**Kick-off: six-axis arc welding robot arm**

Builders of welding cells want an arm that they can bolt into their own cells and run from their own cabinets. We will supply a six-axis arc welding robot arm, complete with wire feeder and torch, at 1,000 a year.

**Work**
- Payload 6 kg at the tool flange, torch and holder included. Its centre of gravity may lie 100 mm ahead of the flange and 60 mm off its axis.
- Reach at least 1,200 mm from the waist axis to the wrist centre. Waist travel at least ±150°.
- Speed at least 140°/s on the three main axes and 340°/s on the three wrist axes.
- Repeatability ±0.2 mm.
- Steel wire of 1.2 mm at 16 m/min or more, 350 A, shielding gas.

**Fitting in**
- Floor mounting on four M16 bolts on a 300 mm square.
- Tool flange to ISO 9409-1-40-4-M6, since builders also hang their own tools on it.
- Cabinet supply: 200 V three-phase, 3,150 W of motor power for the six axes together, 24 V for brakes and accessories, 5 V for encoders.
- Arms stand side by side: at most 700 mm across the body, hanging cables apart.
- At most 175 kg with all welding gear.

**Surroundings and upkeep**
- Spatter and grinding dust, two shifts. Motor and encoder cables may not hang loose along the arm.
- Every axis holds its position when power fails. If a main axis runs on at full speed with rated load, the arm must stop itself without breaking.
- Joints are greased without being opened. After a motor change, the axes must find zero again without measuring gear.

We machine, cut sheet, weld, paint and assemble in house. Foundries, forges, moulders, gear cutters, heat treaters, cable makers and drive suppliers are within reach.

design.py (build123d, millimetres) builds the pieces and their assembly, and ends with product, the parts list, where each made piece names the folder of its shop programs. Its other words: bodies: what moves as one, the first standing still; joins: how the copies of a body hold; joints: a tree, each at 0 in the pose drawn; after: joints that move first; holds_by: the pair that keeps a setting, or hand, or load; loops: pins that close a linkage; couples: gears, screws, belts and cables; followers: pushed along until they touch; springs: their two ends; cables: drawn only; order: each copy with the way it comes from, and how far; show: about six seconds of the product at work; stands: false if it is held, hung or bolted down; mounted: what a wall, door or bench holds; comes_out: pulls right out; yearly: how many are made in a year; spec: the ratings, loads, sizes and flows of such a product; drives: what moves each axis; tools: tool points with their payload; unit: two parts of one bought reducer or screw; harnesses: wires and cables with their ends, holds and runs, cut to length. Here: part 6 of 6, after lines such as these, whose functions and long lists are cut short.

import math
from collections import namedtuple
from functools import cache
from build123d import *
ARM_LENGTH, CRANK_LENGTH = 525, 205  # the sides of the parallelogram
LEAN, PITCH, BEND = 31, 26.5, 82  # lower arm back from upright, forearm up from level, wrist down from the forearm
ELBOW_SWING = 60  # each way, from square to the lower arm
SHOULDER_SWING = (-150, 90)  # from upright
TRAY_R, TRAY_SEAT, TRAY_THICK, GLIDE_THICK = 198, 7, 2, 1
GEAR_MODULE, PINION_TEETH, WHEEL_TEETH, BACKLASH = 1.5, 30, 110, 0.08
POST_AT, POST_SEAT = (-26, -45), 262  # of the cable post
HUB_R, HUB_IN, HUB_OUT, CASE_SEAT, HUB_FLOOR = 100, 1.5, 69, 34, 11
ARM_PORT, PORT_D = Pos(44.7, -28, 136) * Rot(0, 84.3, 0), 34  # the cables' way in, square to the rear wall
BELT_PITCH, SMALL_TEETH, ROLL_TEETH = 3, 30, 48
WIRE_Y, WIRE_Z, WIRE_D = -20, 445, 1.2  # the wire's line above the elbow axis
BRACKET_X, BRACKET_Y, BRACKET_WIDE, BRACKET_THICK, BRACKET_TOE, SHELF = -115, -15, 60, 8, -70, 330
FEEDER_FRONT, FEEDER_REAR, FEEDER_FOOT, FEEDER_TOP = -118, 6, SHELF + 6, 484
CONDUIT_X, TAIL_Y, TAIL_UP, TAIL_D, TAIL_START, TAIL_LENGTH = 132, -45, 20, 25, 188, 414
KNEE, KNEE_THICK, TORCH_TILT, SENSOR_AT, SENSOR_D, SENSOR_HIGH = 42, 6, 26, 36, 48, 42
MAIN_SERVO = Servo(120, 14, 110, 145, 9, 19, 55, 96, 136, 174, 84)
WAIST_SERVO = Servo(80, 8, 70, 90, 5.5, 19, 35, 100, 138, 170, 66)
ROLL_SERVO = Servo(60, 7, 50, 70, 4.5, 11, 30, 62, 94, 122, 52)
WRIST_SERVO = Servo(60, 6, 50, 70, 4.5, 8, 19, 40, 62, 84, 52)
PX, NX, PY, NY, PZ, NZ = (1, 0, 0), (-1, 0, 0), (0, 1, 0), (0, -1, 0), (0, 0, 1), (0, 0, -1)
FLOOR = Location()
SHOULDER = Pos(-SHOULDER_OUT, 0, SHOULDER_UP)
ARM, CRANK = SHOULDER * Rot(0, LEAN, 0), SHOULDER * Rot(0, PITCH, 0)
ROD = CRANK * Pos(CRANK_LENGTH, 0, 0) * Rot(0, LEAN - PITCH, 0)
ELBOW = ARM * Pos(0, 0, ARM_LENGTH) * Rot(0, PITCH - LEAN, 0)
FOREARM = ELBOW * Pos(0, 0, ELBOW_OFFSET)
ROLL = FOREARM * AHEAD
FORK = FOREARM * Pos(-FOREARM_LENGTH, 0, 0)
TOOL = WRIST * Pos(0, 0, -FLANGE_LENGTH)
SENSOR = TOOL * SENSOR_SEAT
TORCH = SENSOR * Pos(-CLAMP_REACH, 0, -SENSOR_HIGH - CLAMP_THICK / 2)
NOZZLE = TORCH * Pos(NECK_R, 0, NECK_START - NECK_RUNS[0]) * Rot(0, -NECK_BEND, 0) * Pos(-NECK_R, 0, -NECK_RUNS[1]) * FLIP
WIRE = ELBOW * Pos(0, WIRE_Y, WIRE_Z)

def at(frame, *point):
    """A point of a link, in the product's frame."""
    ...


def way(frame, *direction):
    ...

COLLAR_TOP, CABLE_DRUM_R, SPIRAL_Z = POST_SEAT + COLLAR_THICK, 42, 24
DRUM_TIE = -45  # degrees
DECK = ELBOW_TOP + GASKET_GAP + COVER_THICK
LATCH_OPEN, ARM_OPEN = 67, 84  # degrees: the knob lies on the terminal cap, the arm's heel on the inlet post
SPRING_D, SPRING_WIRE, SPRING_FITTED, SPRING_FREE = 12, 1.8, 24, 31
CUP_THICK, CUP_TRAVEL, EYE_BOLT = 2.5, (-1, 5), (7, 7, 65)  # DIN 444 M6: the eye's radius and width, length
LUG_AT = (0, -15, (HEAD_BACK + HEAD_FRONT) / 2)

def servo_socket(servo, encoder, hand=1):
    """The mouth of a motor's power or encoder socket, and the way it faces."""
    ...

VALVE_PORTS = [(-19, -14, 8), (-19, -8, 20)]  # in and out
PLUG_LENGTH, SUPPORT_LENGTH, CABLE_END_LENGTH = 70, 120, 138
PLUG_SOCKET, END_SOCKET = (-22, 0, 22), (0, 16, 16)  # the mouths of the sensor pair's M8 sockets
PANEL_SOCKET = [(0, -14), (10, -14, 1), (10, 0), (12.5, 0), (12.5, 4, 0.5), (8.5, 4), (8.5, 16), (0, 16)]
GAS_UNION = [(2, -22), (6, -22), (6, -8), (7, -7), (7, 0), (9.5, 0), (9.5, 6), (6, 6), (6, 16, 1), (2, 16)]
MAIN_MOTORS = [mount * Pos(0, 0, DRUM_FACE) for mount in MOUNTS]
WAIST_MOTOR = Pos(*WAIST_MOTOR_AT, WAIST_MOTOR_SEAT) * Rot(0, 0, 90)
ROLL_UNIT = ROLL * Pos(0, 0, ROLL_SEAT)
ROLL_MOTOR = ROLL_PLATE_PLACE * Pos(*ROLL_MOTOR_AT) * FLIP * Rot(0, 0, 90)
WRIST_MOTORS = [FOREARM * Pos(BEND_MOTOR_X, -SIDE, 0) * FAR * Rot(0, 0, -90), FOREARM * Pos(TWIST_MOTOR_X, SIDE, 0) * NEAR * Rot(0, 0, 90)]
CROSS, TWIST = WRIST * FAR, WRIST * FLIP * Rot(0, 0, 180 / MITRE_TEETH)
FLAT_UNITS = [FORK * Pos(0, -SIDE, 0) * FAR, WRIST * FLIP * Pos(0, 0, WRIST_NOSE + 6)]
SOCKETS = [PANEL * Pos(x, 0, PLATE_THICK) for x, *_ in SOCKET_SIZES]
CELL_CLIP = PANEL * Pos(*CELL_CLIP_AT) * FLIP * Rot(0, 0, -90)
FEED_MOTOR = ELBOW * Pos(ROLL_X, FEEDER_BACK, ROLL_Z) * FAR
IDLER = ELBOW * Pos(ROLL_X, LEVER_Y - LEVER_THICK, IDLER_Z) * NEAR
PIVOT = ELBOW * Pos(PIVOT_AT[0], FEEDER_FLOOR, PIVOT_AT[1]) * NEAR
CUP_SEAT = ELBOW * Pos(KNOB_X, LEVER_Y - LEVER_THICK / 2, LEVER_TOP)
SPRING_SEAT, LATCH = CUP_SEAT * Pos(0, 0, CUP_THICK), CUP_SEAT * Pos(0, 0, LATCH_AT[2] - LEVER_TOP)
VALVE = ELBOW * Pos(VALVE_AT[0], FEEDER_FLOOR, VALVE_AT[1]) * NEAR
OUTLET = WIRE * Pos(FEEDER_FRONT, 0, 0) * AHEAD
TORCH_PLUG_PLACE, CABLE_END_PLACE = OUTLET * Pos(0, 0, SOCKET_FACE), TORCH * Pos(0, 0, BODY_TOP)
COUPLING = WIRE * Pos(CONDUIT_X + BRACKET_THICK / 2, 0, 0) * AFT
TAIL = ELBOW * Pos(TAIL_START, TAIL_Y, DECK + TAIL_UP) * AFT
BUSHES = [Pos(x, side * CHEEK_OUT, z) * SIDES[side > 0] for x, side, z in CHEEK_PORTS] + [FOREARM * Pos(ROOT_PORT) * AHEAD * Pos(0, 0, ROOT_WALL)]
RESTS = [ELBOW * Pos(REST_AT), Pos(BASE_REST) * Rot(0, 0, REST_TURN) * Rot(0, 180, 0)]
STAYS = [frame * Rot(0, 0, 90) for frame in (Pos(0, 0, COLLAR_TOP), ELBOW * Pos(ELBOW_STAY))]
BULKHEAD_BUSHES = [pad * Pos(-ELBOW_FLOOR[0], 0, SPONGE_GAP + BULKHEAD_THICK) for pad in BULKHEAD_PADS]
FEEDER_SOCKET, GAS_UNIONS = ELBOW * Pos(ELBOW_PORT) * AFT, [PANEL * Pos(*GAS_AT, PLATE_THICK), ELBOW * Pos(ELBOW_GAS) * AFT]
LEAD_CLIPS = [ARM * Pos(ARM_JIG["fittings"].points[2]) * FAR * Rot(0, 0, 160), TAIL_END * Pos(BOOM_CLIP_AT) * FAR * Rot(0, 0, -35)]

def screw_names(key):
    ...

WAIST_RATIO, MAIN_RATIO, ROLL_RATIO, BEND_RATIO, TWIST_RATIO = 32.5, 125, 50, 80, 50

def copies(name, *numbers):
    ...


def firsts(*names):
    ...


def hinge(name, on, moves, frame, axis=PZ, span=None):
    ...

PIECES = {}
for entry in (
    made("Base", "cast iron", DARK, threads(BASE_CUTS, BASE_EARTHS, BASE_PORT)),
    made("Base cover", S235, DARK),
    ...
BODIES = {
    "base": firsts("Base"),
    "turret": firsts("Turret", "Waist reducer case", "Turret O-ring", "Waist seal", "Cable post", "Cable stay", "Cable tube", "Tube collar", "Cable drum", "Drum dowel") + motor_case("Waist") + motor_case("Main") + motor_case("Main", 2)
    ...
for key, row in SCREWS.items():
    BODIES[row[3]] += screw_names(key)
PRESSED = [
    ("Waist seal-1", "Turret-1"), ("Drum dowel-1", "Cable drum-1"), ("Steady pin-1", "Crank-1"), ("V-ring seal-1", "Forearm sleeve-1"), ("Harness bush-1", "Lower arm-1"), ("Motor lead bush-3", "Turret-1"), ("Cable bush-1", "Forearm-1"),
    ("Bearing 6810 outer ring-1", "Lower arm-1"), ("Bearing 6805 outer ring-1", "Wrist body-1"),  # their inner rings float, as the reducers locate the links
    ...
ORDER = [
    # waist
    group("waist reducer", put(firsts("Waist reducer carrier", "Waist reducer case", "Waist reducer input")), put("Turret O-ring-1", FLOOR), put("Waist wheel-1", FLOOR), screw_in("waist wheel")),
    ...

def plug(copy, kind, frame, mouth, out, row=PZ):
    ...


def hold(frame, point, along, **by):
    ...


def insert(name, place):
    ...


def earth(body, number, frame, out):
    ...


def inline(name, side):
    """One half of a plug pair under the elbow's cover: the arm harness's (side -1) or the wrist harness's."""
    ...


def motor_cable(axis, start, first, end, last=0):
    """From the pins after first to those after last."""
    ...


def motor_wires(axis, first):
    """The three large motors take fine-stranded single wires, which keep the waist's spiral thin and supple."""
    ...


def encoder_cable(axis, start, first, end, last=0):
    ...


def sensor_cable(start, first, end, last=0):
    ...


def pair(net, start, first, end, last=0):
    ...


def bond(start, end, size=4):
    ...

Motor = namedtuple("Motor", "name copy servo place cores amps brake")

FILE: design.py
MOTORS = {
    "RT": Motor("Waist", 1, WAIST_SERVO, WAIST_MOTOR, 0.75, 4.3, 0.4),
    "UA": Motor("Main", 1, MAIN_SERVO, MAIN_MOTORS[0], 1, 5.6, 0.6),
    "FA": Motor("Main", 2, MAIN_SERVO, MAIN_MOTORS[1], 1, 5.6, 0.6),
    "RW": Motor("Roll", 1, ROLL_SERVO, ROLL_MOTOR, 0.25, 1.6, 0.35),
    "BW": Motor("Wrist", 1, WRIST_SERVO, WRIST_MOTORS[0], 0.14, 1, 0.3),
    "TW": Motor("Wrist", 2, WRIST_SERVO, WRIST_MOTORS[1], 0.14, 1, 0.3),
}
CORE_COLOURS = ("red", "white", "black", "green-yellow", "yellow", "blue")
PAIR_COLOURS = ("red", "black", "orange", "grey", "blue", "violet", "drain")
MOTOR_PLUGS = {"Waist": ("M17", "M12 8"), "Main": ("M23", "M12 8"), "Roll": ("Micro-Fit 2x3", "JST PHD 2x4"), "Wrist": ("Micro-Fit 2x3", "JST PHD 2x4")}  # the unsealed ones lie under covers
WRIST_AXES, WRIST_PAIRS = ("BW", "TW"), {"wrist": ("Micro-Fit 2x6", (182, -30, 98)), "wrist code": ("Micro-Fit 2x7", (182, -56, 98))}
LATER = {"after": "Forearm-1"}  # the arm harness's base end is laid while the base is open; the rest waits on the table until the arm stands
ARM_ENDS, WRIST_ENDS, ARM_WIRES, ARM_CABLES, WRIST_CABLES = {}, {}, [], [], []
for k, (axis, m) in enumerate(MOTORS.items()):
    for end, part, kind in zip((axis, f"{axis} code"), ("brake", "encoder"), MOTOR_PLUGS[m.name]):
        socket = plug(f"{m.name} motor {part}-{m.copy}", kind, m.place, *servo_socket(m.servo, part == "encoder", -1 if axis == "TW" else 1))
        if axis in WRIST_AXES:
            WRIST_ENDS[end] = socket | {"after": f"@wrist motor {m.copy}"}
        else:
            ARM_ENDS[end] = socket | {"fitted_in_place": True} | LATER
    end, slot = ("wrist", WRIST_AXES.index(axis)) if axis in WRIST_AXES else (axis, 0)
    if m.name in ("Waist", "Main"):
        ARM_WIRES += motor_wires(axis, 6 * k)
    else:
        ARM_CABLES.append(motor_cable(axis, "power", 6 * k, end, 6 * slot))
    ARM_CABLES.append(encoder_cable(axis, f"code {k // 3 + 1}", 7 * (k % 3), f"{end} code", 7 * slot))
    if axis in WRIST_AXES:
        WRIST_CABLES += [motor_cable(axis, "wrist", 6 * slot, axis), encoder_cable(axis, "wrist code", 7 * slot, f"{axis} code")]

LINK_NETS = [("+5V", "red", 0.9), ("GND", "black", 0.9), *[(f"{axis}_D{pole}", colour, 0.02) for axis in MOTORS for pole, colour in (("+", "blue"), ("-", "violet"))], ("SCREEN", "grey", 0)]
SPIRAL = [at(Rot(0, 0, 60 + 45 * k), radius, 0, TRAY_SEAT + 13) for k, radius in enumerate((146, 134, 125, 118, 112, 106, 101, 96, 91, 85, 78, 70, 62))]  # 1.8 turns: 1.3 unwound, 2.3 wound
HARNESSES = [
    {"name": "Arm", "after": screw_names("collar 2")[0],
     "ends": ARM_ENDS | {name: inline(name, -1) | LATER for name in WRIST_PAIRS} | {
         "power": insert("Power", SOCKETS[0]),
         "signal": insert("Socket", SOCKETS[1]),
         **{name: {"board": "Battery board-1", "ref": ref} for name, ref in (("code 1", "J2"), ("code 2", "J3"), ("link", "J4"))},  # 22, 24 and 16 pins
         **{f"base earth {k}": earth("base", k, FLOOR, NZ) for k in (1, 2)},
         **{f"turret earth {k}": earth("turret", k, FLOOR, PX) | LATER for k in (1, 2)},
         "elbow earth": earth("elbow", 1, ELBOW, PX) | LATER,
         **{name: plug(f"Gas union-{k}", "fitting", GAS_UNIONS[k - 1], (0, 0, GAS_UNION[0][1]), NZ, PX) for k, name in enumerate(("gas in", "gas out"), 1)},
         "feeder": plug("Feeder socket-1", "solder", FEEDER_SOCKET, (0, 0, PANEL_SOCKET[0][1]), NZ, PX) | {"pitch": 2.2} | LATER},
     "holds": {
         "base": hold(RESTS[1], (-48, 0, 97), PX, tie="Cable rest-2"),
         "drum": hold(Rot(0, 0, DRUM_TIE), (CABLE_DRUM_R + 13, 0, SPIRAL_Z), (0, 1, 0.2), tie="Cable drum-1"),
         "stay": hold(STAYS[0], (2, 0, 22), PZ, tie="Cable stay-1"),
         "post": hold(Pos(*POST_AT, POST_SEAT), (-50, 0, 72), (-1, 0, 0.15), tie="Cable post-1") | LATER,
         "arm": hold(ARM * ARM_PORT, (0, 0, -2), NZ, by="Harness bush-1") | LATER,
         "floor": hold(BULKHEAD_BUSHES[1], (0, 0, -2), PZ, by="Bulkhead bush-2") | LATER,
         "elbow": hold(STAYS[1], (29.5, 0, 32), NY, tie="Cable stay-2") | LATER,
         **{f"{axis} port": hold(BUSHES[k - 1], (0, 0, -2), PZ, by=f"Motor lead bush-{k}") | LATER for k, axis in enumerate(("UA", "FA", "RT"), 1)}},
     "runs": [
         {"via": ["power", 250, "base"], "cover": "ties"},
         ["power", 180, "base earth 1"],
         {"via": ["signal", 150, "link"], "cover": "twisted"},
         *[[end, length, "base"] for end, length in (("signal", 215), ("code 1", 185), ("code 2", 190), ("base earth 2", 135), ("gas in", 185))],
         {"via": ["base", 1160, *SPIRAL, "drum"], "cover": "braid"},  # the waist only bends it
         {"via": ["drum", 345, [58, -8, 30], [50, 30, 44], [27, 44, 63], [0, 17, 92], [0, 0, 130], [0, 0, 200], "stay"], "cover": "braid"},
         *[run for axis, lengths in (("UA", (170, 270, 300)), ("FA", (180, 260, 280)), ("RT", (150, 200, 215)))
           for run in ({"via": ["stay", lengths[0], f"{axis} port", lengths[1], axis], "cover": "sleeve"}, [f"{axis} port", lengths[2], f"{axis} code"])],
         *[["stay", 110, f"turret earth {k}"] for k in (1, 2)],
         ["stay", 128, "post"],
         {"via": ["post", 790, [-190, -45, 315], [-255, -45, 370], [-190, -45, 435], [-70, -45, 455], [25, -40, 540], [5, -32, 615], "arm"], "cover": "braid"},
         {"via": ["arm", 500, at(ARM, -30, -10, 220), at(ARM, 0, 0, 400), at(BULKHEAD_BUSHES[0], 0, 0, 0), at(ELBOW, 0, 0, 0), "floor"], "cover": "braid"},  # it slides, greased, in the arm's grommet
         {"via": ["floor", 120, "elbow"], "cover": "braid"},
         *[["elbow", length, end] for end, length in (("wrist", 90), ("wrist code", 95), ("RW", 210), ("RW code", 200), ("feeder", 190), ("gas out", 185), ("elbow earth", 100))]],
     "wires": [*ARM_WIRES, bond("power.PE", "base earth 1"), bond("base earth 2.1", "turret earth 1"), bond("turret earth 2.1", "elbow earth"),
               *pair("FEED", "power", 36, "feeder"), *pair("VALVE", "signal", 15, "feeder", 2),
               *[[net, f"signal.{pin}", f"link.{pin}", f"AWG24 {colour}", amps] for pin, (net, colour, amps) in enumerate(LINK_NETS, 1)]],
     "cables": ARM_CABLES + [sensor_cable("signal", 17, "feeder", 4), {"kind": "black PU hose 6x4", "d": 6, "from": "gas in", "to": "gas out"}]},
    {"name": "Wrist", "after": screw_names("sleeve")[0],  # it is threaded while the sleeve is open, and the forearm slides over it
     "ends": WRIST_ENDS | {name: inline(name, 1) for name in WRIST_PAIRS} | {
         "elbow earth": earth("elbow", 2, ELBOW, PX), "forearm earth": earth("forearm", 1, FOREARM, PX) | {"after": screw_names("forearm earth")[0]}},
     "holds": {"rest": hold(RESTS[0], (-40, 0, 91), NX, tie="Cable rest-1"), "forearm": hold(BUSHES[3], (0, 0, -2), PZ, by="Cable bush-1", after="Cable bush-1")},
     "runs": [
         *[[end, length, "rest"] for end, length in (("wrist", 105), ("wrist code", 130), ("elbow earth", 135))],
         ["rest", 470, at(ROLL, 0, 0, 70), at(ROLL, 0, 0, 175), "forearm"],  # all of it lies along the roll axis
         *[["forearm", length, end] for end, length in (("BW", 190), ("BW code", 200), ("TW", 100), ("TW code", 100), ("forearm earth", 135))]],
     "wires": [bond("elbow earth.1", "forearm earth", 2.5)],
     "cables": WRIST_CABLES},
    {"name": "Feeder",
     "ends": {"socket": plug("Feeder socket-1", "M17", FEEDER_SOCKET, (0, 0, PANEL_SOCKET[-1][1]), PZ, PX),
              "gas": plug("Gas union-2", "fitting", GAS_UNIONS[1], (0, 0, GAS_UNION[-1][1]), PZ, PX),
              "valve in": plug("Gas valve-1", "fitting", VALVE, VALVE_PORTS[0], NX),
              "valve": plug("Gas valve-1", "M8 3", VALVE, (-12, 9, 10), NX),
              "feed": plug("Feed motor-1", "Superseal 2", FEED_MOTOR, (-67, 14, 40), NX),
              "sensor": plug("Torch cable plug-1", "M8 4", TORCH_PLUG_PLACE, PLUG_SOCKET, NX)},
     "holds": {"deck": hold(TAIL, (-11, 16, 125), NZ, tie="Cable boom-1"), "bracket": hold(ELBOW, (BRACKET_X - 10, BRACKET_Y, 280), PZ, tie="Feeder bracket-1")},
     "runs": [
         {"via": ["socket", 160, at(ELBOW, 375, -40, 220), "deck"], "cover": "braid"}, ["gas", 175, at(ELBOW, 355, -12, 215), "deck"],
         {"via": ["deck", 530, at(ELBOW, 240, -8, DECK + 40), at(ELBOW, 140, 30, DECK + 8), at(ELBOW, -100, 30, DECK + 10), "bracket"], "cover": "braid"},
         ["bracket", 125, "valve in"], ["bracket", 135, "sensor"],
         *[{"via": ["bracket", length, end], "cover": "sleeve"} for end, length in (("valve", 140), ("feed", 175))]],
     "wires": pair("FEED", "socket", 0, "feed") + pair("VALVE", "socket", 2, "valve", 2),  # the coil lies on contacts 3 and 4 of its M8 plug, IEC 61076-2-104
     "cables": [sensor_cable("socket", 4, "sensor"), {"kind": "black PU hose 6x4", "d": 6, "from": "gas", "to": "valve in"}]},
    {"name": "Backup", "after": "Backup cell-1",
     "ends": {"cell": plug("Backup cell-1", "lead", CELL_CLIP, (-25, 14, 8.7), NX), "board": {"board": "Battery board-1", "ref": "J1"}},
     "runs": [["cell", 100, "board"]],
     "wires": [["CELL", "cell.1", "board.1", "AWG26 red", 0.001], ["GND", "cell.2", "board.2", "AWG26 black", 0.001]]},
    {"name": "Sensor lead",
     "ends": {"sensor": plug("Shock sensor-1", "lead", SENSOR, (-SENSOR_D / 2, 0, -12), NX, PY), "cable": plug("Torch cable end-1", "M8 4", CABLE_END_PLACE, END_SOCKET, PY)},
     "runs": [{"via": ["sensor", 120, "cable"], "cover": "sleeve"}],
     "wires": pair("SHOCK", "sensor", 0, "cable")},
    {"name": "Torch gas",
     "ends": {"valve": plug("Gas valve-1", "fitting", VALVE, VALVE_PORTS[1], NX), "torch": plug("Torch cable support-1", "fitting", TORCH_PLUG_PLACE, (-12.6, 0, PLUG_LENGTH + 28), NX)},
     "runs": [["valve", 270, at(ELBOW, -200, WIRE_Y, 320), at(ELBOW, -255, WIRE_Y, 350), "torch"]],
     "cables": [{"kind": "black PU hose 6x4", "d": 6, "from": "valve", "to": "torch"}]},
    {"name": "Welding lead", "after": screw_names("welding lead")[0],
     "ends": {"lug": plug(screw_names("welding lead")[0], "ring M8", OUTLET, LUG_AT, NX, NY),
              "welder": {"by": "open", "body": "lower arm", "at": at(LEAD_CLIPS[0], 30, 16, 8.2), "out": way(LEAD_CLIPS[0], *NX)}},  # it goes on to the welder
     "holds": {**{name: hold(TAIL, (-TAIL_D / 2 - 7, 0, z), PZ, tie="Cable boom-1") for name, z in (("root", 110), ("boom", 290))},
               **{name: hold(LEAD_CLIPS[k - 1], (0, 16, 8.2), PX, by=f"Lead clip-{k}") for k, name in enumerate(("clip", "tip"), 1)}},
     "runs": [["lug", 525, at(ELBOW, -120, -50, 370), at(ELBOW, -40, -58, 320), "root", 182, "boom", 140, "tip", 1120, at(ARM, 545, 0, 454), at(ARM, 312, 55, 205), "clip", 30, "welder"]],
     "cables": [{"kind": "extra flex welding cable H01N2-E, 50 mm2", "d": 13.5, "from": "lug", "to": "welder"}]},
]
SQUARE = LEAN - PITCH  # where the forearm stands square to the lower arm
product = {
    "name": "Six-axis arc welding robot",
    "yearly": 1000,
    "pieces": PIECES,
    "bodies": BODIES,
    "joins": [[*pair, "press"] for pair in PRESSED] + [
        ["Torch neck-1", "Torch body-1", "solder"], ["Tip holder-1", "Torch neck-1", "solder"],  # silver brazed by torch
        ["Torch handle-1", "Clamp cap-1", "clamp"], ["Backup cell-1", "Cell clip-1", "clamp"], ["Roll tube-1", "Forearm sleeve-1", "snap"],
        *[[f"Cover plug-{k}", f"Forearm cover-{k}", "snap"] for k in (1, 2)], ["Socket sleeve-1", "Feeder body-1", "clamp"], *[["Cable boom-1", saddle, "clamp"] for saddle in copies("Bar saddle", 1, 2)]],
    "joints": [
        hinge("waist", "base", "turret", Pos(0, 0, 185), span=(-170, 170)),
        hinge("shoulder", "turret", "lower arm", SHOULDER * Pos(0, -CASE_SEAT, 0), PY, [end - LEAN for end in SHOULDER_SWING]),
        hinge("elbow", "lower arm", "elbow", ELBOW, PY, (SQUARE - ELBOW_SWING, SQUARE + ELBOW_SWING)),
        hinge("roll", "elbow", "forearm", ROLL_UNIT, span=(-180, 180)),
        hinge("bend", "forearm", "wrist", FORK, PY, (BEND - 140, BEND + 140)),
        hinge("twist", "wrist", "tool", FLAT_UNITS[1], span=(-360, 360)),  # with the wrist bent, the controller keeps the torch off the forearm
        hinge("crank", "lower arm", "crank", SHOULDER, PY),  # its reducer carries it on the turret, and the lower arm only steadies it
        hinge("rod", "crank", "rod", ROD, PY),
        hinge("waist input", "turret", "waist input", Pos(0, 0, 200)),
        hinge("waist rotor", "turret", "waist rotor", WAIST_MOTOR),
        hinge("shoulder rotor", "turret", "shoulder rotor", MAIN_MOTORS[0], NZ),
        hinge("elbow rotor", "turret", "elbow rotor", MAIN_MOTORS[1]),
        hinge("roll input", "elbow", "roll input", ROLL_UNIT),
        hinge("roll rotor", "elbow", "roll rotor", ROLL_MOTOR, NZ),
        hinge("bend input", "forearm", "bend input", FLAT_UNITS[0]),
        hinge("bend rotor", "forearm", "bend rotor", WRIST_MOTORS[0]),
        hinge("twist input", "wrist", "twist input", TWIST * Pos(0, 0, 29)),
        hinge("cross shaft", "wrist", "cross shaft", CROSS * Pos(0, 0, 27)),
        hinge("twist rotor", "forearm", "twist rotor", WRIST_MOTORS[1], NZ),
        hinge("feed", "elbow", "feed roll", FEED_MOTOR, NZ),  # forward pushes the wire to the torch
        hinge("latch", "elbow", "latch", LATCH, NY, (0, LATCH_OPEN)) | {"holds_by": firsts("Spring cup", "Pressure arm")},
        hinge("cup", "latch", "cup", CUP_SEAT, span=CUP_TRAVEL) | {"type": "slide"},
        hinge("pressure", "elbow", "pressure arm", PIVOT * Pos(0, 0, 8), NZ, (-0.5, ARM_OPEN)) | {"after": {"latch": LATCH_OPEN}, "holds_by": "hand"},  # shut, it rides on the wire
        hinge("tension", "latch", "knob", SPRING_SEAT * Pos(0, 0, SPRING_FITTED + 9), span=(-720, 6300)) | {"type": "screw", "pitch": 1, "comes_out": True, "holds_by": firsts("Pressure spring", "Tension knob")},
        hinge("idler", "pressure arm", "idler", IDLER * Pos(0, 0, 5)),  # the wire turns it
    ],
    "followers": [{"joint": "cup", "between": firsts("Spring cup", "Pressure arm"), "toward": -1}],
    "springs": [{"copy": "Pressure spring-1", "from": ["cup", at(SPRING_SEAT, 0, 0, 0)], "to": ["knob", at(SPRING_SEAT, 0, 0, SPRING_FITTED)]}],
    "loops": [{"between": ["rod", "elbow"], "at": at(ROD, 0, 0, ARM_LENGTH), "axis": PY}],
    "couples": [
        {"follows": "waist input", "drive": "waist", "ratio": -WAIST_RATIO, "between": firsts("Waist reducer input", "Waist reducer case"), "unit": True},
        {"follows": "waist rotor", "drive": "waist input", "ratio": -WHEEL_TEETH / PINION_TEETH, "between": firsts("Waist pinion", "Waist wheel")},
        {"follows": "shoulder rotor", "drive": "shoulder", "ratio": -MAIN_RATIO, "between": firsts("Main reducer input gear", "Main reducer case"), "unit": True},
        {"follows": "elbow rotor", "drive": "crank", "ratio": -MAIN_RATIO, "between": ["Main reducer input gear-2", "Main reducer case-2"], "unit": True},  # by the crank's angle to the turret
        *[{"follows": f"{name} input", "drive": name, "ratio": -ratio, "between": firsts(f"{name.title()} reducer input", f"{name.title()} reducer output"), "unit": True}
          for name, ratio in (("roll", ROLL_RATIO), ("bend", BEND_RATIO), ("twist", TWIST_RATIO))],
        {"follows": "roll rotor", "drive": "roll input", "ratio": ROLL_TEETH / SMALL_TEETH, "between": firsts("Roll motor pulley", "Roll pulley"), "belt": "Roll belt-1"},
        {"follows": "bend rotor", "drive": "bend input", "ratio": 1, "between": copies("Wrist pulley", 1, 3), "belt": "Bend belt-1"},
        {"follows": "cross shaft", "drive": "twist input", "ratio": -1, "between": copies("Mitre gear", 1, 2)},
        {"follows": "twist rotor", "drive": "cross shaft", "ratio": 1, "between": copies("Wrist pulley", 2, 4), "belt": "Twist belt-1"},  # it turns with the bend as well
    ],
    "drives": [  # motor torque x ratio x efficiency, or the reducer's rating if that is less
        {"joint": "waist", "by": firsts("Waist motor stator", "Waist motor rotor"), "rated": 225, "peak": 670, "speed": 150, "brake": True},
        {"joint": "shoulder", "by": firsts("Main motor stator", "Main motor rotor"), "rated": 412, "peak": 1020, "speed": 140, "brake": True},
        {"joint": "elbow", "by": ["Main motor stator-2", "Main motor rotor-2"], "rated": 412, "peak": 1020, "speed": 140, "brake": True, "with": "shoulder"},  # it drives the crank, and the rod the elbow
        {"joint": "roll", "by": firsts("Roll motor stator", "Roll motor rotor"), "rated": 35, "peak": 98, "speed": 340, "brake": True},
        {"joint": "bend", "by": firsts("Wrist motor stator", "Wrist motor rotor"), "rated": 15, "peak": 29, "speed": 340, "brake": True},
        {"joint": "twist", "by": ["Wrist motor stator-2", "Wrist motor rotor-2"], "rated": 10, "peak": 23, "speed": 520, "brake": True, "with": "bend"},
        {"joint": "feed", "by": firsts("Feed motor", "Feed motor shaft"), "rated": 3, "peak": 6, "speed": 960},
    ],
    "tools": [{"on": "Tool flange-1", "at": at(TOOL, 0, 0, 0), "payload_kg": 6}],
    "harnesses": HARNESSES,
    # The welding wire, its conduit, and the torch cable, which carries wire, current, gas and the sensor's pair.
    "cables": [
        {"d": WIRE_D, "finish": "copper", "through": [["elbow", at(WIRE, x, 0, 0), way(WIRE, *NX)] for x in (CONDUIT_X, FEEDER_FRONT)]},
        {"d": 10, "finish": "black rubber", "through": [["elbow", at(COUPLING, 0, 0, 30), way(COUPLING, *PZ)], ["turret", [930, WIRE_Y, 760], [0.42, 0, -1]], ["turret", [1030, WIRE_Y, 5], NZ]]},
        {"d": 16, "finish": "#263428 rubber", "through": [["elbow", at(TORCH_PLUG_PLACE, 0, 0, PLUG_LENGTH + SUPPORT_LENGTH), way(OUTLET, *PZ)], ["elbow", at(ELBOW, -615, 145, 500), way(ELBOW, -0.85, 0.4, 0.35)],
                                                      ["elbow", at(ELBOW, -890, 120, 475), way(ELBOW, -0.65, -0.45, -0.6)],  # 970 between the supports, for the wrist's whole travel
                                                      ["tool", at(CABLE_END_PLACE, 0, 0, CABLE_END_LENGTH), way(TORCH, *NZ)]]},
    ],
    "order": ORDER,
    "show": [
        {"move": {"waist": -20, "shoulder": -55, "elbow": 2, "bend": 22, "twist": 20}, "seconds": 1.8},
        {"move": {"waist": 20, "shoulder": -58, "elbow": 6, "roll": 12, "twist": -20, "feed": 1440}, "seconds": 2.6, "steady": True},
        {"move": {"waist": 40, "shoulder": -25, "elbow": -20, "roll": -45, "bend": 90, "twist": 45}, "seconds": 1.2},
        {"move": {"waist": 0, "shoulder": -35, "elbow": 42, "roll": 0, "bend": 0, "twist": 0}, "seconds": 1.2},
        {"move": {"shoulder": 0, "elbow": 0}, "seconds": 0.8},
    ],
    "stands": False,
    "mounted": ["Base-1"],
    "spec": {"grams": 158000, "volts": 200, "watts": 3150, "mates": [["Tool flange-1", "PCD 40"]],  # the mass is an estimate: 150 kg, and 8 kg of welding gear
             "flows": [{"of": "shielding gas", "bar": 0.2, "in": at(CABLE_END_PLACE, 0, 0, CABLE_END_LENGTH - 3), "out": at(NOZZLE, 4.5, 0, 50)}]},
}
